**Kick-off: caged ball quadcopter for drone soccer**

Schools and clubs want a ball drone they can fly through a goal ring and crash all afternoon. Our customer, a hobby-goods maker with plastics and electronics lines, wants one in its range at 10,000 a year.

What it must do:

- Be a 200 mm ball across its widest point, the class size, and no taller than that. It must stand upright on the floor for take-off.
- Weigh 200 g at take-off. With the 58 g pack, that leaves 142 g for the craft. 250 g at take-off is the hard limit.
- Use the club battery: three cells, 11.1 V, 650 mAh, 58 x 31 x 18 mm, XT30 connector. Players must change it without opening the ball.
- Fly for six minutes at a mean draw of 72 W.
- Give 2.2 N of thrust from each rotor at full throttle, so that it can climb out of a scrum.
- Take a 20 N bump on any one spot of the cage, and a 1 m fall onto a hard floor. For the fall, count 120 N at the middle of the flying gear inside.
- Show its team colour to players and referee from every side.
- Work in dry sports halls up to 35 °C.

Collisions are normal service, so nothing that spins may reach the cage. There is no camera and no other payload.

Aim for a factory cost below 45 dollars without the pack. Two limits apply at the maker. There is money for one large new tool, not two. The shop can't cut carbon fibre.

Please come back with a layout, the load cases worked through, and a plain list of what is met, missed or still to be tested.

**Design reasoning**

**What the ball size leaves for the rotors**

The outside is fixed at 200 mm. With ribs 3 mm deep, the inside is a sphere of 97 mm radius, and four discs must fit in it without touching each other or the ribs.

Propellers of 71 mm on motors 55.5 mm from the centre reach 91 mm out. They clear the ribs' inner sphere by about 4 mm, and neighbouring discs by 55.5 x √2 - 71 = 7.5 mm. Propellers of 76 mm leave about 2 mm to both at best, wherever the motors go, which is too little in a ball that is meant to be hit. Propellers of 63.5 mm fit easily, but hover power goes with 1/diameter, so they need 12% more.

**A fixed cage, not a gimbal**

A cage that turns freely on two gimbal rings would keep the craft level in a collision. Two rings 3 mm thick with 3 mm gaps take 12 mm off the radius. At the same clearances the propellers shrink to about 61 mm and hover takes 16% more power, before the rings' own mass. I fix the cage to the frame.

The frame lies on the equator, where the two cage halves meet, and its arm tips are clamped in the joint. Setting it about 17 mm lower would put the blades at the widest level, but gains under 2 mm of clearance and needs separate brackets on the ribs.

**One tool for both halves**

The cage is injection moulded in clear polycarbonate, which is tough and lets light through. There is money for one large tool, so both halves come from it. Each half has two pins and two sockets, placed so that a half turned over meets its twin. Only the 16 core pins for the band screws change: 1.6 mm clearance holes above, 1.1 mm pilot holes below.

Each half has 20 ribs at the band and 12 at the polar ring. Their flanks are bevelled both ways from a sphere of 96.4 mm radius, where the mould's halves meet, so the windows form as the tool closes.

The polar ring is the foot. Its opening is 84 mm, and the pack's largest face is 66 mm across its diagonal, so the pack goes in from below.

**A frame that carries the fall**

Carbon laminate would be the lightest plate, but the shop can't cut it. I use aluminium 7075-T6, 3 mm thick, routed from sheet. To win back mass it is pocketed from below to a 0.6 mm skin. The arm grooves alone remove 844 mm² x 2.4 mm, or 5.7 g.

In the fall, 120 N at the centre puts 30 N on each tip, 90.8 mm out. At the groove's inner end, 22 mm out, the moment is 30 x 68.8 = 2,064 N mm. The section there has I = 13.3 mm⁴ and its lower edge is 1.64 mm from the neutral axis, so the stress is 255 MPa, about half of yield. The groove widens outward as the moment falls, and at 46 mm out the stress is still about 254 MPa.

The arms bend an estimated 5.6 mm in that fall, and the motors lean inward. The blade tips pass 2.7 mm outside the flight controller's corner in plan and about 2 mm above it, and the lean brings them an estimated 1.5 mm nearer. That leaves 1.2 mm in plan, which the drop test must confirm; if they touch, the arms must be stiffened.

**Thrust against motor torque**

At 2.2 N through a 71 mm disc the ideal power is 33 W. At half efficiency the shaft needs 66 W. At an estimated 33,500 rpm that is 19 mN m. The bought 1404 motor gives 2.08 mN m per ampere, so 20.8 at its 10 A peak. The margin is thin.

Hover needs about 0.54 N a rotor and 4.7 mN m at 16,500 rpm, well inside the 12.5 mN m that the motor gives continuously at 6 A.

No gearing is needed: 4,600 rpm/V x 11.1 V is 51,000 rpm unloaded. The propeller sits on the bell with two M2 screws 5 mm apart, and peak torque loads each with 20.8 / 5 = 4.2 N. Thrust reaches the lower bearing through a clip under its inner ring.

The three-bladed propellers are moulded in nylon, two of each hand. Their blades stay at least 0.65 mm at their thickest, so that the melt fills them.

**Two boards, so that the sensor floats**

A single board would save a harness. But it would carry twelve motor wires and the battery lead, and these would bypass any soft mounting. So the speed controller, 36 x 32 mm, stands on 4.5 mm spacers and takes all the heavy wires. The flight controller, 26.4 mm square, sits above it in silicone grommets with only thin leads. Both share four M2 screws on a 20 x 20 mm pattern.

**Wires, light and battery**

Motor wires run on top of the arms under cloth tape. An eight-wire harness joins the boards. The battery lead is tied to the frame's tail, so a pull on the plug doesn't reach the speed controller's solder. A 40 A fuse in a shrink sleeve sits in the red lead, right at the plug. The black lead must be cut a little shorter than the red one with its fuse, so that it takes the pull and not the fuse; the model still draws both about equally long.

A bought strip of 36 lamps runs round inside the band, facing outward through its 1.3 mm wall. The arm tips end 1.5 mm inside the strip, so it passes them unbroken.

The pack lies on a rubber pad under the frame and is held by a strap through two slots.

**Putting it together and opening it again**

1. Pad, strap, motors and stack screws go on the frame.
2. Spacers, speed controller, nylon nuts, flight controller and lock nuts follow from above. Then come plugs, tape, ties and propellers.
3. The light strip and the finished craft are laid in the lower half. Pins centre the upper half from up to 1.1 mm aside.
4. Four M2 screws clamp the arm tips and 16 self-tapping screws close the band.

A repair inside means undoing those 20 screws. A pack change needs none.

**Check against the brief**

- *200 mm ball, stands upright:* met; 200 mm across, 180 mm tall, on its polar ring.
- *142 g craft, 200 g at take-off:* missed. I estimate 161 g and 219 g, of which the cage is 65 g, the motors 38 g and the frame 22 g. A carbon frame would save an estimated 8 g. That still leaves 11 g too much, so will you accept 219 g plus what stronger ribs add?
- *250 g limit:* met on that estimate as drawn, but open until the stronger ribs are worked out; to be weighed.
- *Club pack, changed without opening:* met; it fits the strap and the XT30 plug, and passes the 84 mm ring.
- *Nothing that spins reaches the cage:* met at rest, by about 4 mm; under a hit, to be tested.
- *Six minutes at 72 W:* missed, except by emptying the pack. 6.5 A for 0.1 h is the full 650 mAh, with no reserve. The flight controller has yet to be set to call the landing with a fifth left, after 0.8 x 6 = 4.8 minutes, or about 4 if stronger ribs bring the craft to 250 g, where hover takes (250 / 219)^1.5 = 1.2 times the power; is that enough for you? To be tested.
- *2.2 N a rotor:* within peak torque on paper, 4.1 times the weight in all; to be tested. At 40 A, which is also the XT30 plug's peak rating, the pack lasts about a minute. But the plug carries only 20 A for long, and each motor 6 A, so the flight controller must also limit the time at full throttle. How long is safe must be worked out, and the program has no such limit yet.
- *20 N on one spot:* to be tested. I estimate 0.6 of yield at 17 N, so about 0.7 at 20 N, more than I would like. The stronger ribs must bring it down, and the trial cage must take the bump many times over, since repeated hits tire polycarbonate.
- *1 m fall:* missed by the cage. The frame reaches 255 MPa, about half of yield. The cage, pressed flat on a polar ring with 120 N, is estimated at 0.6 of yield; a landing on one rib is worse for it, at 0.6 x 120 / 17 = 4.2 times yield. Thicker ribs alone won't do: √4.2 x 3 = 6.1 mm of depth leaves about 1 mm to the blades, and 4.2 times the width breaks the 250 g limit. The ribs must be strengthened by a new layout in which several share such a landing, with their gap to the blades worked out again, within the 31 g left below 250 g, and a trial cage must survive the drop before the large tool is ordered. The model that follows doesn't have these stronger ribs; they must be in before release. To be tested.
- *Colour from every side:* to be tested. There is a lamp every 10° round the equator, and the cage is clear because an orange tint would dim green and blue.
- *35 °C hall:* to be tested. The speed controller has no heat sink and relies on the rotors' air, so a note with each craft forbids full current on a bench without a fan.
- *One large tool, no carbon fibre:* met.
- *10,000 a year below 45 dollars:* not costed; prices for the bought parts, moulding, routing and assembly must be added up before release. The shared cage tool, the flat frame cut in one set-up and the bought motors serve it.

Two more weak spots. Match collisions can reach 100 N on one spot, and the cage isn't proven for that; it will flatten locally toward the blades, which the stronger ribs must prevent. The other is a short. The flight controller throttles down above 40 A, and pulling the plug isolates the craft, but neither stops a short from setting the pack on fire, so the battery lead has its 40 A fuse. That it carries 40 A for a minute in a 35 °C hall, and opens on a short, is to be tested. It can't guard the pack's own lead, which lies before it.

design.py (build123d, millimetres) builds the pieces and their assembly, and ends with product, the parts list, where each made piece names the folder of its shop programs. Its other words: bodies: what moves as one, the first standing still; joins: how the copies of a body hold; joints: a tree, each at 0 in the pose drawn; flexible: thin and springy; cables: drawn only; order: each copy with the way it comes from, and how far; show: about six seconds of the product at work; in_place: wound, tied or threaded where it sits; yearly: how many are made in a year; spec: the ratings, loads, sizes and flows of such a product; drives: what moves each axis; tools: tool points with their payload; balances: it walks, flies, swims or balances. Part 1 of 2:

FILE: design.py
"""Caged ball quadcopter for drone soccer: an X frame with four direct-drive rotors, clamped between two moulded cage halves."""

import functools
import math

from build123d import *


QUARTERS = (0, 90, 180, 270)
DRAFT = 1.5
ON_BASE, UNDER = (Align.CENTER, Align.CENTER, Align.MIN), (Align.CENTER, Align.CENTER, Align.MAX)
M2, M2_PITCH, M2_CLEAR = 2, 0.4, 2.2

# ---- Cage. A half stands on its joint face, with its arm lugs along x and y.
BALL_R = 100
RIB_DEPTH = 3
HALF_HEIGHT = 90
BAND_HEIGHT = 3.2
BAND_WALL, BAND_FLANGE = 1.3, 1.1
RING_OUT_R, RING_IN_R, RING_HEIGHT = 44.8, 42, 3.3
UNDER_RING = HALF_HEIGHT - RING_HEIGHT
RING_NOTCH_WIDTH, RING_NOTCH_DEPTH, RING_NOTCH_OFFSET = 3.8, 1.2, 6.8
PARTING_R = 96.4  # the ribs are widest on this sphere about the band's top, where the mould's halves meet
# A rib's line: (sideways, up), seen along an arm (arch) or from between two arms (fork and its stem).
ARCH_FOOT, ARCH_BOW, ARCH_KNEE = (31.5, BAND_HEIGHT), (27, 33.7), (16, 60)
FORK_FOOT, FORK_KNEE, FORK_SHOULDER = (22.4, BAND_HEIGHT), (22.4, 53.5), (13.3, 67.8)
STEM_CROSS = (0, 68.7)
FORK_TURN = 45
# A rib's section: its width, and the steep and the gentle bevel of its flanks.
ARCH_RIB, ARCH_BAR, ARCH_TOP = (4.2, 39, 2), (3.8, 56, 34), (3.1, 22, 8)
FORK_RIB, FORK_SLOPE, FORK_BAR = (3.9, 26, 3), (3.3, 34, 10), (3.6, 50, 38)
STEM_RIB, STEM_TOP = (3.8, 13, 13), (3.1, 12, 12)
FOOT_ROUND, ARCH_ROUND, CORNER_ROUND, KNEE_ROUND = 4, 7, 3, 5
LUG_HEIGHT, LUG_WIDTH, LUG_IN_R, LUG_OUT_R, LUG_ROUND = 3.4, 4, 93.8, 99.4, 0.8
BAND_SCREW_R = 97.8
BAND_SCREW_TURNS = [quarter + turn for quarter in QUARTERS for turn in (-39, -22.5, 22.5, 39)]
BAND_SCREW_D, BAND_SCREW_LENGTH, BAND_SCREW_CLEAR, BAND_SCREW_PILOT = 1.4, 8, 1.6, 1.1
STRIP_R = 95.5
STRIP_SLOT_WIDTH, STRIP_SLOT_DEPTH, STRIP_MOUTH_WIDTH, STRIP_MOUTH_DEPTH = 1, 2.2, 2, 1.2  # the mouth gathers a strip that is 0.8 off
LAMP_ROOM_R, BAND_TONGUE, ARM_TONGUE = 97.1, 2.6, 8  # only a tongue of each lug reaches the strip, so a lamp has 1.1 to spare
# Pointed pins meet the other half's sockets from 1.1 aside, and centre it before it reaches the strip.
PIN_TURNS, PIN_R, PIN_LUG_IN_R = (39, 219), 92.3, 90.2
PIN_D, PIN_TIP_D, PIN_HEIGHT, PIN_POINT, SOCKET_D, SOCKET_MOUTH = 1.8, 0.8, 3.3, 1.1, 2, 0.5
ARM_LUG_WIDTH, ARM_LUG_IN_R, ARM_LUG_ROUND = 12.4, 86.6, 2
ARM_SCREW_R, ARM_BOSS_D, ARM_BOSS_HEIGHT, ARM_NUT_SEAT = 90.8, 6.8, 5.6, 3.2
ARM_SCREW_LENGTH = 10
TIP_PLAY, NUT_PLAY = 0.2, 0.05  # a side, round an arm's tip and a nut in their pockets
ARM_LUG_RELIEF = 0.15  # the arm lugs don't meet, so their screw clamps a plate that is up to 0.3 thin
LEAD_IN = 0.3

# ---- Frame plate. Its x points to the nose, its y to the left, and its middle plane is the equator.
NOSE_TURN = 225
ARM_TURNS = (45, 135, 225, 315)  # front left, rear left, rear right, front right
MOTOR_R = 111 / 2
FRAME_THICK = 3
FRAME_TOP = FRAME_THICK / 2
ARM_WIDTH, ARM_TIP_WIDTH, ARM_TAPER_FROM, ARM_TIP_FROM, MOTOR_PAD_D = 8, 6, 68, 79, 15
NOSE_X, SPINE_WIDTH = 23, 16
TAIL_X = -30
WING_LENGTH, WING_SPAN = 19, 50
FRAME_ROUND, FRAME_BLEND = 3, 2.5
STRAP_SLOT_Y, STRAP_SLOT_LENGTH, STRAP_SLOT_WIDTH = 21.5, 15.4, 2.4
SHAFT_HOLE_D = 4.5
LEAD_TIE_X, LEAD_TIE_Y = -25.8, 1.6  # the hole for the tie that relieves the battery lead
# The plate is hollowed from below, between a rim and a cross of ribs that runs from tip to tip.
FRAME_SKIN, FRAME_RIM, CROSS_WIDTH, STACK_BOSS_R, BAY_ROUND = 0.6, 1.2, 6, 5, 1.6
ARM_GROOVES = [((22, 3.2), (46, 5.2)), ((65.5, 5.6), (83.5, 3.2))]  # each end's place along the arm, and its width
STACK_HEAD_D, STACK_HEAD_HEIGHT, STACK_SINK_D = 3.5, 1.3, 4  # the stack screws' heads lie flush, clear of the pack
PAD_SIZE, PAD_THICK, PAD_ROUND = 30, 2, 3  # as wide as the pack, so that it can't rock

# ---- Motor 1404. It stands on its mounting face, with its leads toward -x.
MOTOR_HOLE_CIRCLE, MOTOR_SCREW_LENGTH = 9, 5
MOTOR_FOOT_HEIGHT, MOTOR_LOBE_D, MOTOR_HUB_D = 2.3, 3.6, 7.6
BELL_D, BELL_BOTTOM, BELL_SHOULDER, BELL_TOP, BELL_SEAT_D = 19, 4, 9.6, 13, 10.6
BELL_WINDOW_PAIRS = 5
STATOR_D, STACK_HEIGHT = 14, 4
STACK_BOTTOM, TUBE_D, TEETH, TOOTH_WIDTH, TOOTH_ROOT_R, TOOTH_TIP_R = 5, 6.2, 9, 1.5, 4.1, 6.4
COIL_BUILD, AIR_GAP = 0.7, 0.15
MAGNETS, MAGNET_THICK, MAGNET_ARC, FLUX_RING_THICK = 12, 0.8, 25, 0.9
BEARING_BORE, BEARING_D, BEARING_WIDTH = 2, 5, 2.5  # bearing MR52 ZZ
BEARING_LEVELS = (0.9, BELL_SHOULDER - BEARING_WIDTH)
CLIP_D, CLIP_THICK = 2.8, 0.4  # it bears on the inner ring only
STUD_D, STUD_LENGTH, PROP_THREAD = 1.5, 4, 2.4
SLEEVE_FROM, SLEEVE_TO, SLEEVE_WIDTH, SLEEVE_HEIGHT = 5.4, 9.5, 4.6, 2.4

# ---- Propeller 2840, for the 1.5 mm shaft with two M2 screws 5 apart.
PROP_D, PROP_PITCH, BLADES = 71, 102, 3
HUB_D, HUB_HEIGHT, PROP_SCREW_SPAN, PROP_SCREW_LENGTH = 9.8, 6, 5, 8
HUB_BORE, HUB_BORE_DEPTH = 1.55, STUD_LENGTH + 0.5  # blind, so that the gate lies on the axis
HUB_POCKET_D, HUB_POCKET_Y, HUB_POCKET_DEPTH = 2, 2.8, 4.5
BLADE_LEVEL, BLADE_CAMBER, TRAILING_EDGE = 2.95, 0.045, 0.25  # the camber is a part of the chord
# radius, width seen from above, sweep, most rise from trailing to leading edge, thickness. From 24 outward the pitch is full.
BLADE_ROWS = [(3.7, 5, 0, 3.2, 2.2), (5.5, 5.4, 0, 3.9, 1.5), (8, 6.4, 0, 4.6, 1.2), (12, 7.8, 0, 5.1, 1), (18, 8.6, -0.2, 5.3, 0.85), (24, 7.5, -0.5, 5.3, 0.75),
              (29, 6.3, -0.8, 5.3, 0.7), (33, 4.5, -1.2, 5.3, 0.65), (PROP_D / 2 - 0.1, 2.6, -1.5, 5.3, 0.65)]
# The aerofoil: the place along the chord from the nose, and the part of the full thickness there.
# It is of nylon, and at least 0.6 thick until it tapers to its trailing edge, so that the melt fills it
BLADE_SECTION = [(0.02, 0.5), (0.07, 0.82), (0.16, 0.98), (0.3, 1), (0.5, 0.95), (0.7, 0.82), (0.87, 0.55), (1, 0)]
BLADE_TURNS = (-25, 178, 30, 128)
HANDS = (1, -1, 1, -1)  # 1 turns anticlockwise, seen from above

# ---- Board stack, 20 x 20 with M2 screws, in the frame's coordinates.
STACK_PITCH, STACK_SCREW_LENGTH = 20, 20
STACK_SPOTS = [(x * STACK_PITCH / 2, y * STACK_PITCH / 2) for x in (1, -1) for y in (1, -1)]
SPACER_D, SPACER_HEIGHT = 3.6, 4.5
NUT_FLATS, NUT_HEIGHT, LOCK_NUT_HEIGHT = 4, 1.6, 2.7
NYLON_NUT_HEIGHT = 2  # it stands 1 above the transistors beside it, for the socket; the screws end 1 past the lock nuts
GROMMET_D, GROMMET_NECK_D, GROMMET_BELOW, GROMMET_ABOVE = 4.4, 3, 4, 1.5
ESC_FRONT, ESC_WIDTH, ESC_THICK, ESC_ROUND = 14.5, 32, 1.6, 2.5
ESC_REAR = -21.5
FC_SIZE, FC_THICK, FC_ROUND = 26.4, 1, 3.2
ESC_Z = FRAME_TOP + SPACER_HEIGHT
GROMMET_Z = ESC_Z + ESC_THICK + NYLON_NUT_HEIGHT
FC_Z = GROMMET_Z + GROMMET_BELOW
PHASE_PAD_XS, PHASE_PAD_Y, PHASE_HOLE_D = (2.5, 6.5, 10.5), 14.4, 0.9
SUPPLY_PAD_X, SUPPLY_PLUS_Y, SUPPLY_MINUS_Y, SUPPLY_HOLE_D = -18.9, 6.2, 2, 2.3
CAP_D, CAP_LENGTH, CAP_Y, CAP_PITCH, CAP_LEG_D, CAP_HOLE_D = 8, 11.5, -3.7, 3.5, 0.6, 0.9
# JST SH sockets and plugs, 1 mm pitch
SH_PITCH, SH_DEPTH, SH_HEIGHT, SH_WALL, SH_NOSE, SH_HEAD = 1, 4.25, 2.9, 0.55, 3, 1.8
SH_GRIP = 0.04  # a plug is this much wider than its socket, and holds by friction
HARNESS_WAYS, LIGHT_WAYS = 8, 3
FC_SOCKET_X, ESC_SOCKET_X = 12.5, 13.7
RECEIVER_LENGTH, RECEIVER_WIDTH, RECEIVER_X, RECEIVER_Y = 11, 10, -0.6, 0

# ---- Light strip, strap and leads.
STRIP_WIDTH, STRIP_THICK, LAMPS, LAMP_SIZE, LAMP_HEIGHT = 4, 0.4, 36, 3.5, 1.2
LAMP_LENS_D, LAMP_CHIP, LAMP_CHIP_TURN = 2.8, (0.5, 0.5, 1), 2  # each lamp has its capacitor beside it
STRIP_CUT_TURN, STRIP_GAP = 20, 1.2
STRAP_WIDTH, STRAP_THICK = 13, 1.4
STRAP_LOOP = [(17.5, -9.5), (10.5, -19), (6, -27), (-3, -30.5), (-13, -27), (-19, -18.5), (-22, -9)]  # (y, z) round the empty loop
BUCKLE_LENGTH, BUCKLE_BAR, BUCKLE_HEIGHT = 11, 1.8, 3.6
PACK_KG = 0.058
MOTOR_WIRE_D, SUPPLY_WIRE_D, SIGNAL_WIRE_D = 1.2, 2.2, 0.7
WRAP_FROM, WRAP_TO, WRAP_THICK = 28.7, 45, 0.3
TIE_R, TIE_WIDTH, TIE_THICK, TIE_HEAD = 81, 1.8, 0.7, (3.2, 3.2, 2.6)
PLUG_WIDTH, PLUG_THICK, PLUG_LENGTH, PLUG_PITCH, PLUG_PIN_D, PLUG_CUP = 10.2, 5.2, 10.5, 5, 2, 3  # XT30
PLUG_GRIP, PLUG_SEAM = 4.5, 0.3
PLUG_AT, PLUG_TILT = (-50.3, 10.6, -30.6), (4, 25, 105)
FUSE_WIDTH, FUSE_LENGTH = 3.6, 10.1  # with its sleeve; it stands on the plug's plus cup, in the red lead


def toward(spot, turn=0):
    """The direction from the middle of the band's top to a spot on a rib's line."""
    side, up = spot
    out = math.sqrt((BALL_R - RIB_DEPTH / 2) ** 2 - side**2 - up**2)
    return Vector(out, -side if turn else side, up - BAND_HEIGHT).rotate(Axis.Z, turn).normalized()


def flank(line, rib, steep_outside):
    """A window's edge along a rib, window on the left: its circle's pole and angle, its outer and inner bevel, its end."""
    first, last = line[0], line[-1]
    pole = ((line[1] - first).cross(last - first) if len(line) == 3 else first.cross(last)).normalized()
    width, steep, gentle = rib
    return pole, math.acos(pole.dot(first)) - width / 2 / PARTING_R, (steep, gentle) if steep_outside else (gentle, steep), last


def window_corners(edges, rounds, rise):
    """Three directions for each round corner of a window, on the sphere that lies rise outside the parting."""
    circles = []
    for pole, angle, bevels, end in edges:
        bevel = math.radians(bevels[rise < 0])
        circles.append((pole, angle + math.copysign(1, rise) * (bevel - math.asin(PARTING_R * math.sin(bevel) / (PARTING_R + rise))), end))
    corners = []
    for (p, a, end), (q, b, _), radius in zip(circles, circles[1:] + circles[:1], rounds):
        size, lean, across = radius / PARTING_R, p.dot(q), p.cross(q)
        u, v = math.cos(a - size), math.cos(b - size)
        foot = (p * (u - v * lean) + q * (v - u * lean)) / (1 - lean**2)
        centre = foot + across.normalized() * math.copysign(math.sqrt(1 - foot.dot(foot)), across.dot(end))
        one, two = ((centre * centre.dot(pole) - pole).normalized() for pole in (p, q))
        corners.append([centre * math.cos(size) + way * math.sin(size) for way in (one, (one + two).normalized(), two)])
    return corners, circles


def window(edges, rounds):
    """The steel that forms one window: ruled from the parting outward and inward, and closed by two flat ends."""
    hub, outlines, ends = Vector(0, 0, BAND_HEIGHT), [], []
    for rise in (-3.2, 0, 4):
        corners, circles = window_corners(edges, rounds, rise)
        arcs = []
        for before, corner, (pole, angle, _) in zip(corners[-1:] + corners, corners, circles):
            chord = before[2] + corner[0]
            middle = pole * math.cos(angle) + (chord - pole * chord.dot(pole)).normalized() * math.sin(angle)
            arcs += [(before[2], middle, corner[0]), corner]
        outlines.append(Wire([Edge.make_three_point_arc(*(hub + way * (PARTING_R + rise) for way in arc)) for arc in arcs]))
        ends.append([arc[0] for arc in arcs])
    axis = sum(ends[1], Vector()).normalized()
    inner, outer = (Wire.make_polygon([hub + way * (far / way.dot(axis)) for way in ways]) for ways, far in ((ends[0], 60), (ends[2], 106)))
    return Solid.make_loft([inner, *outlines, outer], ruled=True)


@functools.cache
def windows():
    """All 24 windows of a half: over the arm, above the arch, beside the fork and within the fork."""
    arch = [toward(s) for s in (ARCH_FOOT, ARCH_BOW, ARCH_KNEE)]
    top = [toward(s) for s in (ARCH_KNEE, (ARCH_KNEE[0], STEM_CROSS[1]), (ARCH_KNEE[0], UNDER_RING))]
    arch_left, top_left = ([Vector(p.X, -p.Y, p.Z) for p in line] for line in (arch, top))
    fork = [toward(s, FORK_TURN) for s in (FORK_FOOT, (FORK_FOOT[0], ARCH_BOW[1]), FORK_KNEE)]
    shoulder, foot, cross, head = (toward(s, FORK_TURN) for s in (FORK_SHOULDER, (0, BAND_HEIGHT), STEM_CROSS, (0, UNDER_RING)))
    ring_angle = math.asin(RING_OUT_R / PARTING_R)
    upright = math.degrees(ring_angle)

    def band(end):
        return Vector(0, 0, 1), math.pi / 2, (0, 0), end

    def ring(end):
        return Vector(0, 0, -1), math.pi - ring_angle, (upright + DRAFT, DRAFT - upright), end

    over_arm = window(
        [band(arch[0]), flank(arch, ARCH_RIB, True), flank([arch[2], arch_left[2]], ARCH_BAR, True), flank(arch_left[::-1], ARCH_RIB, True)],
        [FOOT_ROUND, ARCH_ROUND, ARCH_ROUND, FOOT_ROUND])
    above_arch = window(
        [flank([top_left[0], top[0]], ARCH_BAR, False), flank(top, ARCH_TOP, False), ring(top_left[2]), flank(top_left[::-1], ARCH_TOP, False)],
        [KNEE_ROUND, CORNER_ROUND, CORNER_ROUND, KNEE_ROUND])
    beside_fork = window(
        [band(fork[0]), flank(fork, FORK_RIB, True), flank([fork[2], shoulder], FORK_SLOPE, False), flank([shoulder, cross], FORK_BAR, False),
         flank([cross, head], STEM_TOP, False), ring(top[2]), flank(top[::-1], ARCH_TOP, True), flank(arch[::-1], ARCH_RIB, False)],
        [FOOT_ROUND, -KNEE_ROUND, -KNEE_ROUND, CORNER_ROUND, CORNER_ROUND, CORNER_ROUND, ARCH_ROUND, FOOT_ROUND])
    within_fork = window(
        [band(foot), flank([foot, cross], STEM_RIB, True), flank([cross, shoulder], FORK_BAR, True),
         flank([shoulder, fork[2]], FORK_SLOPE, True), flank(fork[::-1], FORK_RIB, False)],
        [FOOT_ROUND, KNEE_ROUND, CORNER_ROUND, CORNER_ROUND, FOOT_ROUND])
    quarter = [over_arm, above_arch, beside_fork, within_fork, beside_fork.mirror(Plane.XZ), within_fork.mirror(Plane.XZ)]
    return [one.rotate(Axis.Z, turn) for turn in QUARTERS for one in quarter]


def on_sphere(radius, z):
    return math.sqrt(radius**2 - z**2), z


@functools.cache
def cage_lattice():
    """Band, ribs and polar ring."""
    inside, slope = BALL_R - RIB_DEPTH, math.tan(math.radians(DRAFT))
    ledge = BAND_HEIGHT - BAND_FLANGE
    with BuildPart() as lattice:
        with BuildSketch(Plane.XZ):
            with BuildLine():
                RadiusArc((BALL_R, 0), on_sphere(BALL_R, HALF_HEIGHT), -BALL_R)
                Polyline(on_sphere(BALL_R, HALF_HEIGHT), (RING_IN_R, HALF_HEIGHT), (RING_IN_R + RING_HEIGHT * slope, UNDER_RING), on_sphere(inside, UNDER_RING))
                RadiusArc(on_sphere(inside, UNDER_RING), on_sphere(inside, ledge), inside)
                Polyline(on_sphere(inside, ledge), (BALL_R - BAND_WALL - ledge * slope, ledge), (BALL_R - BAND_WALL, 0), (BALL_R, 0))
            make_face()
        revolve(axis=Axis.Z)
        add(windows(), mode=Mode.SUBTRACT)
    return lattice.part


def band_lug_outline(grow=0, inside=LUG_IN_R):
    return Pos((inside + LUG_OUT_R) / 2, 0) * RectangleRounded(LUG_OUT_R - inside + 2 * grow, LUG_WIDTH + 2 * grow, LUG_ROUND + grow, mode=Mode.PRIVATE)


def arm_lug_outline(grow=0):
    return Pos((ARM_LUG_IN_R + LUG_OUT_R) / 2, 0) * RectangleRounded(LUG_OUT_R - ARM_LUG_IN_R + 2 * grow, ARM_LUG_WIDTH + 2 * grow, ARM_LUG_ROUND + grow, mode=Mode.PRIVATE)


def polar(radius, turn):
    return radius * math.cos(math.radians(turn)), radius * math.sin(math.radians(turn))


def round_the_ball(shape, turns):
    return [shape.rotate(Axis.Z, turn) for turn in turns]


def lamp_room(tongue):
    """What is cut from a lug on both sides of its tongue, outside the light strip."""
    with BuildPart() as room:
        with BuildSketch(Plane.XY.offset(STRIP_SLOT_DEPTH)):
            with Locations((STRIP_R - STRIP_SLOT_WIDTH / 2, 0)):
                with GridLocations(0, tongue + LUG_WIDTH, 1, 2):
                    Rectangle(LAMP_ROOM_R - STRIP_R + STRIP_SLOT_WIDTH / 2, LUG_WIDTH, align=(Align.MIN, Align.CENTER))
        extrude(amount=-LUG_HEIGHT, taper=-DRAFT)
    return room.part


def band_lug(inside):
    """Takes one band screw, and holds the light strip in a slot behind it."""
    room = lamp_room(BAND_TONGUE)
    with BuildPart() as lug:
        with BuildSketch(Plane.XY.offset(LUG_HEIGHT)):
            add(band_lug_outline(inside=inside))
        extrude(amount=-LUG_HEIGHT, taper=DRAFT)
        add(room, mode=Mode.SUBTRACT)
    return lug.part


def pin_lug():
    lug, shank = band_lug(PIN_LUG_IN_R), PIN_HEIGHT - PIN_POINT
    with BuildPart() as part:
        add(lug)
        with BuildSketch(Plane.XZ.shift_origin((PIN_R, 0, 0))):
            Polygon((0, 0), (0, -PIN_HEIGHT), (PIN_TIP_D / 2, -PIN_HEIGHT), (PIN_D / 2 - shank * math.tan(math.radians(DRAFT)), -shank), (PIN_D / 2, 0), align=None)
        revolve(axis=Axis((PIN_R, 0, 0), (0, 0, 1)))
    return part.part


def socket_lug():
    lug = band_lug(PIN_LUG_IN_R)
    with BuildPart() as part:
        add(lug)
        with Locations((PIN_R, 0, 0)):
            Cylinder(SOCKET_D / 2, 3 * LUG_HEIGHT, mode=Mode.SUBTRACT)
            Cone(SOCKET_D / 2 + SOCKET_MOUTH, SOCKET_D / 2, 1.5 * SOCKET_MOUTH, align=ON_BASE, mode=Mode.SUBTRACT)
    return part.part


def arm_lug():
    """Takes half of an arm's tip in a pocket, and the head or the nut of its screw in a hexagon."""
    room = lamp_room(ARM_TONGUE)
    with BuildPart() as lug:
        with BuildSketch(Plane.XY.offset(LUG_HEIGHT)):
            add(arm_lug_outline())
        extrude(amount=ARM_LUG_RELIEF - LUG_HEIGHT, taper=DRAFT)
        with BuildSketch(Plane.XY.offset(LUG_HEIGHT)):
            with Locations((ARM_SCREW_R, 0)):
                Circle(ARM_BOSS_D / 2)
        extrude(amount=ARM_BOSS_HEIGHT - LUG_HEIGHT, taper=DRAFT)
        with BuildSketch(Plane.XY.offset(ARM_NUT_SEAT)):
            with Locations((ARM_SCREW_R, 0)):
                RegularPolygon(NUT_FLATS / 2 + NUT_PLAY, 6, major_radius=False)
        extrude(amount=ARM_BOSS_HEIGHT, taper=-DRAFT, mode=Mode.SUBTRACT)
        with BuildSketch(Plane.XY.offset(FRAME_TOP)):
            SlotCenterPoint((ARM_TIP_FROM, 0), (ARM_SCREW_R, 0), ARM_TIP_WIDTH + 2 * TIP_PLAY)
        extrude(amount=-FRAME_THICK, taper=-4, mode=Mode.SUBTRACT)  # the taper leads the tip in
        with Locations((ARM_SCREW_R, 0, 0)):
            Cylinder(M2_CLEAR / 2, 3 * ARM_BOSS_HEIGHT, mode=Mode.SUBTRACT)
        add(room, mode=Mode.SUBTRACT)
    return lug.part


SOCKET_TURNS = [-turn % 360 for turn in PIN_TURNS]
PLAIN_LUG_TURNS = [turn for turn in BAND_SCREW_TURNS if turn % 360 not in (*PIN_TURNS, *SOCKET_TURNS)]


@functools.cache
def cage_blank():
    """All that the two halves share: turned over, each pin faces a socket. They come from one mould."""
    lattice = cage_lattice()
    lugs = [*round_the_ball(band_lug(LUG_IN_R), PLAIN_LUG_TURNS), *round_the_ball(pin_lug(), PIN_TURNS),
            *round_the_ball(socket_lug(), SOCKET_TURNS), *round_the_ball(arm_lug(), QUARTERS)]
    throat = STRIP_SLOT_WIDTH / 2 + (STRIP_SLOT_DEPTH - STRIP_MOUTH_DEPTH) * math.tan(math.radians(2 * DRAFT))
    slot = [(STRIP_MOUTH_WIDTH / 2, 0), (throat, STRIP_MOUTH_DEPTH), (STRIP_SLOT_WIDTH / 2, STRIP_SLOT_DEPTH)]
    with BuildPart() as half:
        add(lattice)
        add(lugs)
        with BuildSketch(Plane.XZ):
            Polygon(*[(STRIP_R + side, up) for side, up in slot], *[(STRIP_R - side, up) for side, up in slot[::-1]], align=None)
        revolve(axis=Axis.Z, mode=Mode.SUBTRACT)
        with BuildSketch(Plane.XY.offset(HALF_HEIGHT - RING_NOTCH_DEPTH)):
            with PolarLocations(RING_IN_R, 4):
                with Locations((0, RING_NOTCH_OFFSET), (0, -RING_NOTCH_OFFSET)):
                    Rectangle(4 * RIB_DEPTH, RING_NOTCH_WIDTH)
        extrude(amount=2 * RING_NOTCH_DEPTH, taper=-10, mode=Mode.SUBTRACT)
    return half.part


def cage_half(screw_hole_d):
    blank = cage_blank()
    with BuildPart() as half:
        add(blank)
        with Locations(*[polar(BAND_SCREW_R, turn) for turn in BAND_SCREW_TURNS]):
            Cylinder(screw_hole_d / 2, 3 * LUG_HEIGHT, mode=Mode.SUBTRACT)
    return half.part


def make_upper_cage():
    return cage_half(BAND_SCREW_CLEAR)


def make_lower_cage():
    return cage_half(BAND_SCREW_PILOT)


MOTOR_HOLES = [polar(MOTOR_HOLE_CIRCLE / 2, turn) for turn in ARM_TURNS]
FRAME_SMALL_HOLES = STACK_SPOTS + [(LEAD_TIE_X, LEAD_TIE_Y)] + [polar(ARM_SCREW_R, turn) for turn in ARM_TURNS] + [
    tuple(Vector(MOTOR_R + x, y).rotate(Axis.Z, turn))[:2] for turn in ARM_TURNS for x, y in MOTOR_HOLES]
FRAME_SHAFT_HOLES = [polar(MOTOR_R, turn) for turn in ARM_TURNS]


def bay_corners(width, end):
    """A pocket in the nose, the tail or a wing, along x: from between the cross's ribs, past the stack screws' bosses, out to the rim."""
    apex, neck, side = CROSS_WIDTH / math.sqrt(2), STACK_PITCH / 2 - STACK_BOSS_R, width / 2 - FRAME_RIM
    past = neck + STACK_BOSS_R * math.sqrt(2)
    half = [(apex + neck, neck), (past, neck), (past + side - neck, side), (end - FRAME_RIM, side)]
    return [(apex, 0), *[(x, -y) for x, y in half], *half[::-1]]


# Each bay's corners, and the turns at which it lies: nose, tail and wings.
BAYS = [(bay_corners(SPINE_WIDTH, NOSE_X), (0,)), (bay_corners(SPINE_WIDTH, -LEAD_TIE_X - M2_CLEAR / 2), (180,)),
        (bay_corners(WING_LENGTH, STRAP_SLOT_Y - STRAP_SLOT_WIDTH / 2), (90, 270))]


def bay(corners):
    with BuildSketch() as pocket:
        Polygon(*corners, align=None)
        fillet(pocket.vertices(), BAY_ROUND)
    return pocket.sketch


def groove(ends):
    """A tapering slot along an arm, so that the walls beside it follow the bending moment."""
    (x0, d0), (x1, d1) = ends
    flank = 90 + math.degrees(math.asin((d1 - d0) / 2 / (x1 - x0)))
    with BuildSketch() as pocket:
        Polygon(*[Vector(x, 0) + Vector(polar(d / 2, side * flank)) for x, d, side in ((x0, d0, -1), (x1, d1, -1), (x1, d1, 1), (x0, d0, 1))], align=None)
        for x, d in ends:
            with Locations((x, 0)):
                Circle(d / 2)
    return pocket.sketch


def make_frame_plate():
    """Hollowed from below, it reaches half its yield in a fall of 1 m, and its motors bounce above the rotors' top speed."""
    pockets = [one for corners, turns in BAYS for one in round_the_ball(bay(corners), turns)]
    pockets += [one for ends in ARM_GROOVES for one in round_the_ball(groove(ends), ARM_TURNS)]
    with BuildSketch() as arm:
        Polygon((0, -ARM_WIDTH / 2), (ARM_TAPER_FROM, -ARM_WIDTH / 2), (ARM_TIP_FROM, -ARM_TIP_WIDTH / 2),
                (ARM_TIP_FROM, ARM_TIP_WIDTH / 2), (ARM_TAPER_FROM, ARM_WIDTH / 2), (0, ARM_WIDTH / 2), align=None)
        SlotCenterPoint((ARM_TIP_FROM, 0), (ARM_SCREW_R, 0), ARM_TIP_WIDTH)
        with Locations((MOTOR_R, 0)):
            Circle(MOTOR_PAD_D / 2)
        fillet([v for v in arm.vertices() if abs(v.X - MOTOR_R) < MOTOR_PAD_D / 2], 2 * FRAME_ROUND)
    with BuildPart() as plate:
        with BuildSketch() as outline:
            add(round_the_ball(arm.sketch, ARM_TURNS))
            with Locations(((NOSE_X + TAIL_X) / 2, 0)):
                Rectangle(NOSE_X - TAIL_X, SPINE_WIDTH)
            Rectangle(WING_LENGTH, WING_SPAN)
            fillet([v for v in outline.vertices() if v.X in (NOSE_X, TAIL_X) or abs(v.Y) == WING_SPAN / 2], FRAME_ROUND)
            fillet([v for v in outline.vertices() if math.hypot(v.X, v.Y) < STACK_PITCH], FRAME_BLEND)
            with Locations((0, STRAP_SLOT_Y), (0, -STRAP_SLOT_Y)):
                SlotOverall(STRAP_SLOT_LENGTH, STRAP_SLOT_WIDTH, mode=Mode.SUBTRACT)
        extrude(amount=FRAME_TOP, both=True)
        with BuildSketch(Plane.XY.offset(-FRAME_TOP)):
            add(pockets)
        extrude(amount=FRAME_THICK - FRAME_SKIN, mode=Mode.SUBTRACT)
        with Locations(*[(x, y, -FRAME_TOP) for x, y in STACK_SPOTS]):
            Cylinder(STACK_SINK_D / 2, STACK_HEAD_HEIGHT, align=ON_BASE, mode=Mode.SUBTRACT)
        with Locations(*FRAME_SMALL_HOLES):
            Hole(M2_CLEAR / 2)
        with Locations(*FRAME_SHAFT_HOLES):
            Hole(SHAFT_HOLE_D / 2)
    return plate.part


def make_battery_pad():
    with BuildPart() as pad:
        with BuildSketch():
            RectangleRounded(PAD_SIZE, PAD_SIZE, PAD_ROUND)
            with Locations(*STACK_SPOTS):
                Circle(STACK_SINK_D / 2, mode=Mode.SUBTRACT)
        extrude(amount=PAD_THICK)
    return pad.part


def blade_rise(row):
    """From trailing to leading edge: the screw's pitch, cut back near the hub to the hub's height."""
    radius, width, _, most, _ = row
    return min(width * PROP_PITCH / (2 * math.pi * radius), most)


def blade_point(row, hand, along, up=0):
    """A point over the blade's camber line; along runs from 0 at the nose to 1 at the trailing edge, and up is square to the chord."""
    radius, width, sweep = row[:3]
    rise = blade_rise(row)
    chord = math.hypot(width, rise)
    lift = (4 * BLADE_CAMBER * chord * along * (1 - along) + up) * chord / width
    return Vector(radius, hand * (sweep + (0.5 - along) * width), BLADE_LEVEL + (0.5 - along) * rise + lift)


def blade_section(row, hand):
    thick = row[4]
    back, face = ([blade_point(row, hand, along, side * (thick * part + TRAILING_EDGE * along**2) / 2) for along, part in BLADE_SECTION] for side in (1, -1))
    points = [*back[::-1], blade_point(row, hand, 0), *face]
    steps = [math.sqrt(along) for along, _ in BLADE_SECTION]
    skin = Edge.make_spline(points, parameters=[*(-step for step in steps[::-1]), 0, *steps])
    return Face(Wire([skin, Edge.make_line(face[-1], back[-1])]))


def propeller(hand):
    slope = math.tan(math.radians(DRAFT / 2))
    blade = loft([blade_section(row, hand) for row in BLADE_ROWS])
    with BuildPart() as prop:
        with BuildSketch(Plane.YZ):
            Polygon((0, 0), (HUB_D / 2, 0), (HUB_D / 2 - HUB_HEIGHT * slope, HUB_HEIGHT), (0, HUB_HEIGHT), align=None)
        revolve(axis=Axis.Z)
        fillet(prop.edges().group_by(Axis.Z)[-1], LEAD_IN)
        with PolarLocations(0, BLADES):
            add(blade)
        Cylinder(HUB_BORE / 2, HUB_BORE_DEPTH, align=ON_BASE, mode=Mode.SUBTRACT)
        with GridLocations(PROP_SCREW_SPAN, 0, 2, 1):
            Hole(M2_CLEAR / 2)
        Cone(HUB_BORE / 2 + LEAD_IN / 2, HUB_BORE / 2, LEAD_IN, align=ON_BASE, mode=Mode.SUBTRACT)
        with BuildSketch():
            with GridLocations(0, 2 * HUB_POCKET_Y, 1, 2):
                Circle(HUB_POCKET_D / 2)
        extrude(amount=HUB_POCKET_DEPTH, taper=DRAFT, mode=Mode.SUBTRACT)
    return prop.part


def make_propeller_ccw():
    return propeller(1)


def make_propeller_cw():
    return propeller(-1)


PHASE_PADS = [[(math.copysign(x, math.cos(math.radians(turn))), math.copysign(PHASE_PAD_Y, math.sin(math.radians(turn)))) for x in PHASE_PAD_XS] for turn in ARM_TURNS]
SUPPLY_PADS = [(SUPPLY_PAD_X, SUPPLY_PLUS_Y), (SUPPLY_PAD_X, SUPPLY_MINUS_Y)]
CAP_PADS = [(SUPPLY_PAD_X, CAP_Y - CAP_PITCH / 2), (SUPPLY_PAD_X, CAP_Y + CAP_PITCH / 2)]


def make_speed_controller():
    with BuildPart() as board:
        with BuildSketch():
            with Locations(((ESC_FRONT + ESC_REAR) / 2, 0)):
                RectangleRounded(ESC_FRONT - ESC_REAR, ESC_WIDTH, ESC_ROUND)
        extrude(amount=ESC_THICK)
        for spots, d in ((STACK_SPOTS, M2_CLEAR), (sum(PHASE_PADS, []), PHASE_HOLE_D), (SUPPLY_PADS, SUPPLY_HOLE_D), (CAP_PADS, CAP_HOLE_D)):
            with Locations(*spots):
                Hole(d / 2)
    return board.part


def make_flight_controller():
    with BuildPart() as board:
        with BuildSketch():
            RectangleRounded(FC_SIZE, FC_SIZE, FC_ROUND)
        extrude(amount=FC_THICK)
        with Locations(*STACK_SPOTS):
            Hole(GROMMET_NECK_D / 2)
    return board.part


# ---- The bought motor, part by part.
MAGNET_IN_R = STATOR_D / 2 + AIR_GAP
FLUX_IN_R = MAGNET_IN_R + MAGNET_THICK


def make_motor_base():
    with BuildPart() as base:
        with BuildSketch() as foot:
            Circle(MOTOR_HUB_D / 2)
            with Locations(*MOTOR_HOLES):
                Circle(MOTOR_LOBE_D / 2)
            fillet([v for v in foot.vertices() if math.hypot(v.X, v.Y) < MOTOR_HOLE_CIRCLE / 2], 0.8)
            with Locations(*MOTOR_HOLES):
                Circle(M2 / 2, mode=Mode.SUBTRACT)
        extrude(amount=MOTOR_FOOT_HEIGHT)
        Cylinder(TUBE_D / 2 + 0.3, STACK_BOTTOM, align=ON_BASE)  # the stack's shoulder
        Cylinder(TUBE_D / 2, BELL_SHOULDER, align=ON_BASE)
        Hole(BEARING_D / 2 - 0.4)
        Cylinder(BEARING_D / 2, BEARING_LEVELS[0] + BEARING_WIDTH, align=ON_BASE, mode=Mode.SUBTRACT)
        with Locations((0, 0, BEARING_LEVELS[1])):
            Cylinder(BEARING_D / 2, BEARING_WIDTH, align=ON_BASE, mode=Mode.SUBTRACT)
    return base.part


def make_motor_stator():
    with BuildPart() as stack:
        with BuildSketch():
            Circle(STATOR_D / 2)
            Circle(TOOTH_TIP_R, mode=Mode.SUBTRACT)
            with PolarLocations(STATOR_D / 2, TEETH, 180 / TEETH):
                Rectangle(2, 1.1, mode=Mode.SUBTRACT)  # slot mouths
            Circle(TOOTH_ROOT_R)
            with PolarLocations((TOOTH_ROOT_R + TOOTH_TIP_R) / 2, TEETH):
                Rectangle(TOOTH_TIP_R - TOOTH_ROOT_R + 0.4, TOOTH_WIDTH)
            Circle(TUBE_D / 2, mode=Mode.SUBTRACT)
        extrude(amount=STACK_HEIGHT)
    return stack.part


def make_motor_winding():
    """Nine coils, joined by the crossing wires under them."""
    with BuildPart() as coil:
        with BuildSketch(Plane.YZ.offset(TOOTH_ROOT_R + 0.1)):
            with Locations((0, STACK_HEIGHT / 2)):
                RectangleRounded(TOOTH_WIDTH + 2 * COIL_BUILD, STACK_HEIGHT + 2 * COIL_BUILD, COIL_BUILD)
                Rectangle(TOOTH_WIDTH, STACK_HEIGHT, mode=Mode.SUBTRACT)
        extrude(amount=TOOTH_TIP_R - TOOTH_ROOT_R - 0.3)
    with BuildPart() as winding:
        with BuildSketch(Plane.XY.offset(-COIL_BUILD / 2)):
            Circle(TOOTH_TIP_R - 0.7)
            Circle(TOOTH_ROOT_R + 0.5, mode=Mode.SUBTRACT)
        extrude(amount=-1.4)
        with PolarLocations(0, TEETH):
            add(coil.part)
    return winding.part


def make_motor_lead_sleeve():
    """The shrink sleeve in which the three leads leave the winding."""
    with BuildPart() as sleeve:
        with BuildSketch(Plane.YZ.offset(-SLEEVE_TO)):
            with Locations((0, SLEEVE_HEIGHT / 2)):
                RectangleRounded(SLEEVE_WIDTH, SLEEVE_HEIGHT, 1)
        extrude(amount=SLEEVE_TO - SLEEVE_FROM)
        with Locations((-SLEEVE_FROM, 0, SLEEVE_HEIGHT / 2)):
            Box(1.6, 2.4, STACK_BOTTOM - COIL_BUILD / 2 - 1.4 - SLEEVE_HEIGHT / 2, align=ON_BASE)
    return sleeve.part


def ring(outside, inside, height):
    with BuildPart() as part:
        Cylinder(outside / 2, height, align=ON_BASE)
        Hole(inside / 2)
    return part.part


def make_motor_bearing_outer():
    return ring(BEARING_D, 3, BEARING_WIDTH)


def make_motor_bearing_inner():
    return ring(2.9, BEARING_BORE, BEARING_WIDTH)


def make_motor_clip():
    with BuildPart() as clip:
        add(ring(CLIP_D, STUD_D, CLIP_THICK))
        with Locations((CLIP_D / 2, 0, 0)):
            Box(CLIP_D, 1.1, 1, mode=Mode.SUBTRACT)
    return clip.part


def make_motor_shaft():
    groove = BEARING_LEVELS[0] - CLIP_THICK
    with BuildPart() as shaft:
        with BuildSketch(Plane.XZ):
            Polygon((0, 0.1), (BEARING_BORE / 2, 0.1), (BEARING_BORE / 2, groove), (STUD_D / 2, groove), (STUD_D / 2, BEARING_LEVELS[0]),
                    (BEARING_BORE / 2, BEARING_LEVELS[0]), (BEARING_BORE / 2, BELL_TOP), (STUD_D / 2, BELL_TOP),
                    (STUD_D / 2, BELL_TOP + STUD_LENGTH), (0, BELL_TOP + STUD_LENGTH), align=None)
        revolve(axis=Axis.Z)
        chamfer(shaft.edges().group_by(Axis.Z)[-1], LEAD_IN)
    return shaft.part


def make_motor_bell():
    hub_r, under_hub, skirt_r = 4.1, BELL_TOP - PROP_THREAD, FLUX_IN_R + FLUX_RING_THICK
    with BuildPart() as bell:
        with BuildSketch(Plane.XZ):
            with BuildLine():
                ThreePointArc((BELL_D / 2, BELL_SHOULDER), (7.9, 11.9), (BELL_SEAT_D / 2, BELL_TOP))
                Polyline((BELL_SEAT_D / 2, BELL_TOP), (BEARING_BORE / 2, BELL_TOP), (BEARING_BORE / 2, BELL_SHOULDER), (1.4, BELL_SHOULDER),
                         (1.4, under_hub), (hub_r, under_hub), (BELL_SEAT_D / 2, 11.5), (7, 10.9), (FLUX_IN_R, BELL_SHOULDER), (skirt_r, BELL_SHOULDER),
                         (skirt_r, BELL_BOTTOM), (BELL_D / 2 - LEAD_IN, BELL_BOTTOM), (BELL_D / 2, BELL_BOTTOM + 2), (BELL_D / 2, BELL_SHOULDER))
            make_face()
        revolve(axis=Axis.Z)
        with BuildSketch() as triangle:
            Polygon((4.6, 0), (8.4, -3.2), (8.4, 3.2), align=None)
            fillet(triangle.vertices(), 0.9)
        with BuildSketch(Plane.XY.offset(BELL_SHOULDER + 0.1)):
            with PolarLocations(0, BELL_WINDOW_PAIRS, 18):
                add(triangle.sketch)
            with PolarLocations(6.9, BELL_WINDOW_PAIRS, 18 + 180 / BELL_WINDOW_PAIRS):
                SlotOverall(3.4, 2.6)
        extrude(amount=BELL_TOP, mode=Mode.SUBTRACT)
        with GridLocations(PROP_SCREW_SPAN, 0, 2, 1):
            Hole(M2 / 2)
    return bell.part


def make_motor_flux_ring():
    return ring(2 * (FLUX_IN_R + FLUX_RING_THICK), 2 * FLUX_IN_R, BELL_SHOULDER - BELL_BOTTOM)


def make_motor_magnet():
    with BuildPart() as magnet:
        with BuildSketch(Plane.XZ):
            with Locations((MAGNET_IN_R, 0)):
                Rectangle(MAGNET_THICK, STACK_HEIGHT, align=Align.MIN)
        revolve(axis=Axis.Z, revolution_arc=MAGNET_ARC)
    return magnet.part


# ---- Bought fasteners and fittings.
def socket_screw(length, head_d, head_height, dome, key):
    """M2; the head bears on z = 0."""
    with BuildPart() as screw:
        Cylinder(head_d / 2, head_height, align=ON_BASE)
        fillet(screw.edges().group_by(Axis.Z)[-1], dome)
        Cylinder(M2 / 2, length, align=UNDER)
        chamfer(screw.edges().group_by(Axis.Z)[0], 0.24)
        with BuildSketch(Plane.XY.offset(head_height)):
            RegularPolygon(key / 2, 6, major_radius=False)
        extrude(amount=-0.55 * head_height, mode=Mode.SUBTRACT)
    return screw.part


def make_propeller_screw():
    return socket_screw(PROP_SCREW_LENGTH, 3.8, 2, 0.2, 1.5)


def make_arm_screw():
    return socket_screw(ARM_SCREW_LENGTH, 3.8, 2, 0.2, 1.5)


def make_motor_screw():
    return socket_screw(MOTOR_SCREW_LENGTH, 3.5, 1.3, 0.9, 1.3)


def make_stack_screw():
    return socket_screw(STACK_SCREW_LENGTH, STACK_HEAD_D, STACK_HEAD_HEIGHT, 0.9, 1.3)


def make_band_screw():
    head_d, head_height, point = 2.7, 1.16, 1.1
    with BuildPart() as screw:
        Cylinder(head_d / 2, head_height, align=ON_BASE)
        fillet(screw.edges().group_by(Axis.Z)[-1], 0.5)
        Cylinder(BAND_SCREW_D / 2, BAND_SCREW_LENGTH - point, align=UNDER)
        with Locations((0, 0, -BAND_SCREW_LENGTH)):
            Cone(0.15, BAND_SCREW_D / 2, point, align=ON_BASE)
        with BuildSketch(Plane.XY.offset(head_height)):
            Rectangle(1.5, 0.35)
            Rectangle(0.35, 1.5)
        extrude(amount=-0.6, mode=Mode.SUBTRACT)
    return screw.part


def nut(height, collar=False):
    with BuildPart() as part:
        with BuildSketch():
            RegularPolygon(NUT_FLATS / 2, 6, major_radius=False)
        extrude(amount=height)
        if collar:
            Cylinder(NUT_FLATS / 2 - 0.1, LOCK_NUT_HEIGHT, align=ON_BASE)
            fillet(part.edges().group_by(Axis.Z)[-1], 0.4)
        Hole(M2 / 2)
    return part.part


def make_lock_nut():
    return nut(NUT_HEIGHT, collar=True)


def make_nylon_nut():
    return nut(NYLON_NUT_HEIGHT)


def make_spacer():
    return ring(SPACER_D, M2_CLEAR, SPACER_HEIGHT)


def make_grommet():
    with BuildPart() as grommet:
        Cylinder(GROMMET_D / 2, GROMMET_BELOW + FC_THICK + GROMMET_ABOVE, align=ON_BASE)
        fillet(grommet.edges().filter_by(GeomType.CIRCLE), LEAD_IN)
        with BuildSketch(Plane.XY.offset(GROMMET_BELOW)):
            Circle(GROMMET_D)
            Circle(GROMMET_NECK_D / 2, mode=Mode.SUBTRACT)
        extrude(amount=FC_THICK, mode=Mode.SUBTRACT)
        Hole(M2 / 2 + 0.05)
    return grommet.part


def sh_nose(ways, grip=0):
    """The keyed section that a JST SH plug and its socket share."""
    with BuildSketch(Plane.YZ) as nose:
        with Locations((0, SH_HEIGHT / 2)):
            Rectangle((ways + 2) * SH_PITCH - 2 * SH_WALL + grip, SH_HEIGHT - 2 * SH_WALL + grip)
        with Locations((0, SH_HEIGHT - SH_WALL)):
            with GridLocations((ways + 2) * SH_PITCH - 2 * SH_WALL, 0, 2, 1):
                Rectangle(0.7, 1, mode=Mode.SUBTRACT)
    return nose.sketch


def sh_socket(ways):
    """Its mouth lies in x = 0 and faces +x."""
    nose = sh_nose(ways)
    with BuildPart() as socket:
        Box(SH_DEPTH, (ways + 2) * SH_PITCH, SH_HEIGHT, align=(Align.MAX, Align.CENTER, Align.MIN))
        extrude(nose, amount=SH_NOSE, dir=(-1, 0, 0), mode=Mode.SUBTRACT)
        with Locations((-SH_DEPTH, 0, 0)):
            with GridLocations(0, SH_PITCH, 1, ways):
                Box(1.4, 0.2, 0.3, align=ON_BASE)  # solder tails
    return socket.part


def sh_plug(ways):
    nose = sh_nose(ways, SH_GRIP)
    with BuildPart() as plug:
        extrude(nose, amount=SH_NOSE, dir=(-1, 0, 0))
        with Locations((0, 0, SH_HEIGHT / 2)):
            Box(SH_HEAD, (ways + 1.8) * SH_PITCH, SH_HEIGHT - 0.4, align=(Align.MIN, Align.CENTER, Align.CENTER))
    return plug.part


def make_harness_socket():
    return sh_socket(HARNESS_WAYS)


def make_harness_plug():
    return sh_plug(HARNESS_WAYS)


def make_light_socket():
    return sh_socket(LIGHT_WAYS)


def make_light_plug():
    return sh_plug(LIGHT_WAYS)


def make_receiver():
    """A solder-on module: carrier, shield can and ceramic aerial."""
    with BuildPart() as module:
        Box(RECEIVER_LENGTH, RECEIVER_WIDTH, 0.8, align=ON_BASE)
        with Locations((0, -1.4, 0)):
            Box(RECEIVER_LENGTH - 2, 6, 2.2, align=ON_BASE)
        with Locations((0, 3.5, 0)):
            Box(7, 2, 2.6, align=ON_BASE)
    return module.part


def make_capacitor():
    """It lies along -x, with its legs bent up at x = 0."""
    reach = SUPPLY_PAD_X - ESC_REAR + 0.5
    with BuildPart() as cap:
        with BuildSketch(Plane.YZ.offset(-reach)):
            Circle(CAP_D / 2)
        extrude(amount=-CAP_LENGTH)
        fillet(cap.edges().filter_by(GeomType.CIRCLE), 0.5)
        for y in (-CAP_PITCH / 2, CAP_PITCH / 2):
            with BuildLine() as leg:
                FilletPolyline((-reach, y, 0), (0, y, 0), (0, y, ESC_Z + ESC_THICK + 0.5 - FRAME_TOP - CAP_D / 2), radius=0.45)
            with BuildSketch(Plane.YZ.offset(-reach)):
                with Locations((y, 0)):
                    Circle(CAP_LEG_D / 2)
            sweep(path=leg.line)
    return cap.part


def make_battery_plug():
    """XT30 with pins: the solder cups point up from z = 0, the keyed shroud opens downward."""
    with BuildPart() as plug:
        with BuildSketch() as shroud:
            Rectangle(PLUG_WIDTH, PLUG_THICK)
            fillet(shroud.vertices().group_by(Axis.X)[0], 2)
            fillet(shroud.vertices().group_by(Axis.X)[-1], 0.5)
        extrude(amount=-PLUG_LENGTH)
        with BuildSketch(Plane.XY.offset(-PLUG_LENGTH)):
            offset(shroud.sketch, -0.45)
        extrude(amount=PLUG_LENGTH - PLUG_GRIP, mode=Mode.SUBTRACT)
        with BuildSketch(Plane.XY.offset(-PLUG_GRIP)):
            add(shroud.sketch)
            offset(shroud.sketch, -PLUG_SEAM / 2, mode=Mode.SUBTRACT)
        extrude(amount=PLUG_SEAM, mode=Mode.SUBTRACT)
        with GridLocations(PLUG_PITCH, 0, 2, 1):
            Cylinder(PLUG_PIN_D / 2, PLUG_LENGTH - 1, align=UNDER)
            Cylinder(SUPPLY_WIRE_D / 2 + 0.3, PLUG_CUP, align=ON_BASE)
    return plug.part


def make_fuse():
    """A chip fuse on end, in its shrink sleeve."""
    with BuildPart() as fuse:
        Box(FUSE_WIDTH, FUSE_WIDTH, FUSE_LENGTH, align=ON_BASE)
    return fuse.part


def make_light_strip():
    """Bent to a ring, lamps outward; it is cut where its lead comes in."""
    with BuildPart() as strip:
        with BuildSketch():
            Circle(STRIP_R + STRIP_THICK / 2)
            Circle(STRIP_R - STRIP_THICK / 2, mode=Mode.SUBTRACT)
            with PolarLocations(STRIP_R, 1, STRIP_CUT_TURN):
                Rectangle(4 * STRIP_THICK, STRIP_GAP, mode=Mode.SUBTRACT)
        extrude(amount=STRIP_WIDTH / 2, both=True)
        with PolarLocations(STRIP_R, LAMPS, 180 / LAMPS):
            Box(STRIP_THICK / 2 + LAMP_HEIGHT, LAMP_SIZE, LAMP_SIZE, align=(Align.MIN, Align.CENTER, Align.CENTER))
        with PolarLocations(STRIP_R + STRIP_THICK / 2 + LAMP_HEIGHT, LAMPS, 180 / LAMPS):
            Cylinder(LAMP_LENS_D / 2, 0.3, rotation=(0, 90, 0), mode=Mode.SUBTRACT)
        with PolarLocations(STRIP_R, LAMPS, 180 / LAMPS + LAMP_CHIP_TURN):
            Box(STRIP_THICK / 2 + LAMP_CHIP[0], *LAMP_CHIP[1:], align=(Align.MIN, Align.CENTER, Align.CENTER))
    return strip.part


def strap_side(grow):
    """The face inside the strap's middle line, grown by so much: over the frame, down through its slots, round the pack's place."""
    top, bend = FRAME_TOP + STRAP_THICK / 2, STRAP_SLOT_WIDTH / 2
    with BuildSketch(Plane.YZ) as loop:
        with BuildLine():
            FilletPolyline((-STRAP_SLOT_Y, -FRAME_THICK), (-STRAP_SLOT_Y, top), (STRAP_SLOT_Y, top), (STRAP_SLOT_Y, -FRAME_THICK), radius=bend)
            Spline((STRAP_SLOT_Y, -FRAME_THICK), *STRAP_LOOP, (-STRAP_SLOT_Y, -FRAME_THICK), tangents=((0, -1), (0, 1)))
        make_face()
        offset(amount=grow)
    return loop.sketch


def make_battery_strap():
    """Hook-and-loop strap: its tail goes through the buckle and is folded back on itself."""
    outside, inside, folded = strap_side(STRAP_THICK / 2), strap_side(-STRAP_THICK / 2), strap_side(2 * STRAP_THICK)
    middle, bottom = min(STRAP_LOOP, key=lambda point: point[1])
    with BuildPart() as strap:
        extrude(folded, amount=STRAP_WIDTH / 2, both=True)
        with Locations((0, middle + BUCKLE_LENGTH / 4, STRAP_LOOP[1][1])):
            Box(2 * STRAP_WIDTH, STRAP_SLOT_Y, STRAP_SLOT_Y, align=(Align.CENTER, Align.MIN, Align.MAX), mode=Mode.INTERSECT)
        extrude(outside, amount=STRAP_WIDTH / 2, both=True)
        extrude(inside, amount=STRAP_WIDTH, both=True, mode=Mode.SUBTRACT)
        with BuildSketch(Plane.YZ):
            with Locations((middle + BUCKLE_LENGTH / 3, bottom - 0.4)):
                Circle(3)  # the fold round the buckle's bar
        extrude(amount=STRAP_WIDTH / 2, both=True)
        with BuildSketch(Plane.XY.offset(bottom)):
            with Locations((0, middle - BUCKLE_LENGTH / 8)):
                RectangleRounded(STRAP_WIDTH + 2 * BUCKLE_BAR, BUCKLE_LENGTH, BUCKLE_BAR)
                Rectangle(STRAP_WIDTH - 0.2, BUCKLE_LENGTH - 2 * BUCKLE_BAR, mode=Mode.SUBTRACT)
        extrude(amount=BUCKLE_HEIGHT / 2, both=True)
    return strap.part

def bundle(width, motor_wires, light_wires):
    """The outline (y, z) round an arm of that width and the wires that lie on top of it and along its left flank."""
    side, wires, over = width / 2, 1.5 * MOTOR_WIRE_D + 0.3, FRAME_TOP + SLEEVE_HEIGHT - 0.4
    out = side + SIGNAL_WIRE_D + 0.4
    left = [(out, -FRAME_TOP), (out, FRAME_TOP)] if light_wires else [(side, -FRAME_TOP), (side, FRAME_TOP)]
    top = [(wires, over), (-wires, over)] if motor_wires else []
    return [(-side, -FRAME_TOP), *left, *top, (-side, FRAME_TOP)]


def band_round(outline, thick, length):
    with BuildPart() as band:
        with BuildSketch(Plane.YZ):
            Polygon(*outline, align=None)
            offset(amount=thick)
            Polygon(*outline, align=None, mode=Mode.SUBTRACT)
        extrude(amount=length)
    return band.part


def make_tape_wrap():
    return band_round(bundle(ARM_WIDTH, True, False), WRAP_THICK, WRAP_TO - WRAP_FROM)


def make_wide_tape_wrap():
    return band_round(bundle(ARM_WIDTH, True, True), WRAP_THICK, WRAP_TO - WRAP_FROM)


def make_cable_tie():
    loop = band_round(bundle(ARM_TIP_WIDTH, False, True), TIE_THICK, TIE_WIDTH)
    with BuildPart() as tie:
        add(loop)
        with Locations((TIE_WIDTH / 2, ARM_TIP_WIDTH / 2, -FRAME_TOP - TIE_THICK / 2)):
            Box(*TIE_HEAD, align=UNDER)
    return tie.part


def make_lead_tie():
    """Down through the tail's hole, round its edge and over both battery wires; its head lies at the edge, clear of the pack."""
    inside, edge, over, bevel = LEAD_TIE_Y + TIE_THICK / 2, SPINE_WIDTH / 2, FRAME_TOP + SUPPLY_WIRE_D, 0.3 * SUPPLY_WIRE_D
    loop = band_round([(inside, -FRAME_TOP), (edge, -FRAME_TOP), (edge, FRAME_TOP), (edge - SUPPLY_WIRE_D, over), (inside + bevel, over), (inside, over - bevel)], TIE_THICK, TIE_WIDTH)
    with BuildPart() as tie:
        add(loop)
        with Locations(Location((TIE_WIDTH / 2, edge + TIE_THICK / 2, 0), (90, 0, 0))):
            Box(*TIE_HEAD, align=UNDER)
    return tie.part


# ---- Places
EQUATOR = Pos(0, 0, HALF_HEIGHT)
FLIP = Rot(180, 0, 0)
CRAFT = EQUATOR * Rot(0, 0, NOSE_TURN)
ARMS = [CRAFT * Rot(0, 0, turn) for turn in ARM_TURNS]
MOTORS = [arm * Pos(MOTOR_R, 0, FRAME_TOP) for arm in ARMS]
ROTORS = [Pos(motor.position) * Rot(0, 0, turn) for motor, turn in zip(MOTORS, BLADE_TURNS)]
POSTS = [CRAFT * Pos(x, y, 0) for x, y in STACK_SPOTS]
LIGHT_ARM = ARMS[1]
FC_SOCKET = CRAFT * Pos(FC_SOCKET_X, 0, FC_Z + FC_THICK)
ESC_SOCKET = CRAFT * Pos(ESC_SOCKET_X, 0, ESC_Z) * FLIP
LIGHT_SOCKET = CRAFT * Rot(0, 0, 180) * Pos(FC_SOCKET_X, 0, FC_Z + FC_THICK)
BATTERY_PLUG = CRAFT * Location(PLUG_AT, PLUG_TILT)
ROTOR_NAMES = ("front left rotor", "rear left rotor", "rear right rotor", "front right rotor")
PROPELLERS = ("Propeller CCW-1", "Propeller CW-1", "Propeller CCW-2", "Propeller CW-2")


def spot(place, *xyz):
    return [round(v, 3) for v in (place * Pos(*xyz)).position]


def way(place, *xyz):
    return [round(v, 4) for v in ((place * Pos(*xyz)).position - place.position).normalized()]


def via(place, at, heading):
    return ["frame", spot(place, *at), way(place, *heading)]


def motor_wires():
    """From each motor's sleeve along the top of its arm, under the tape, and up to the speed controller's pads."""
    for arm, pads in zip(ARMS, PHASE_PADS):
        for lane, (x, y) in zip((1, 0, -1), pads):
            across, level = lane * math.copysign(MOTOR_WIRE_D + 0.05, x * y), FRAME_TOP + SLEEVE_HEIGHT / 2
            inward, on_pad = Vector(-math.copysign(0.85, x), -math.copysign(0.5, y)), Vector(x, y, ESC_Z + ESC_THICK + MOTOR_WIRE_D / 2)
            yield {"d": MOTOR_WIRE_D, "finish": "black rubber", "through": [
                via(arm, (MOTOR_R - SLEEVE_TO, across, level), (-1, 0, 0)), via(arm, (WRAP_FROM + 1.5, across, level), (-1, 0, 0)),
                via(CRAFT, on_pad - 2.5 * inward + Vector(0, 0, 0.1), inward), via(CRAFT, on_pad, inward)]}


def supply_wires():
    """From under the speed controller onto the frame's tail, through the tie and down: red to the fuse, black past it to the plug."""
    level = FRAME_TOP + SUPPLY_WIRE_D / 2
    for (x, y), side, colour in zip(SUPPLY_PADS, (1, -1), ("red", "black")):
        lane = LEAD_TIE_Y + TIE_THICK / 2 + SUPPLY_WIRE_D * (1 + side / 2)
        yield {"d": SUPPLY_WIRE_D, "finish": colour + " rubber", "through": [
            via(CRAFT, (x, y, ESC_Z - SUPPLY_WIRE_D / 2), (-1, 0, -0.26)), via(CRAFT, (LEAD_TIE_X, lane, level), (-1, 0, 0)),
            via(CRAFT, (TAIL_X + 1, lane, level), (-1, 0, 0)), via(CRAFT, (TAIL_X - 8.5, lane + 1.5 + side / 2, -3.5), (-0.5, 0.25, -0.85)),
            *(via(BATTERY_PLUG, (side * PLUG_PITCH / 2, 0, PLUG_CUP + up), (0, 0, -1)) for up in ((FUSE_LENGTH,) if side > 0 else (FUSE_LENGTH, 0)))]}


def harness_wires():
    for k, colour in enumerate(("yellow", "black", "red", "white", "black", "green", "blue", "violet")):
        y, loop = (k - (HARNESS_WAYS - 1) / 2) * SH_PITCH, ESC_SOCKET_X + SH_HEAD + 3.3
        yield {"d": SIGNAL_WIRE_D, "finish": colour + " rubber", "through": [
            via(FC_SOCKET, (SH_HEAD, y, SH_HEIGHT / 2), (1, 0, 0)), via(CRAFT, (loop, y, FC_Z - 1), (0, 0, -1)),
            via(CRAFT, (loop, y, ESC_Z + ESC_THICK + 0.6), (0, 0, -1)), via(ESC_SOCKET, (SH_HEAD, -y, SH_HEIGHT / 2), (-1, 0, 0))]}
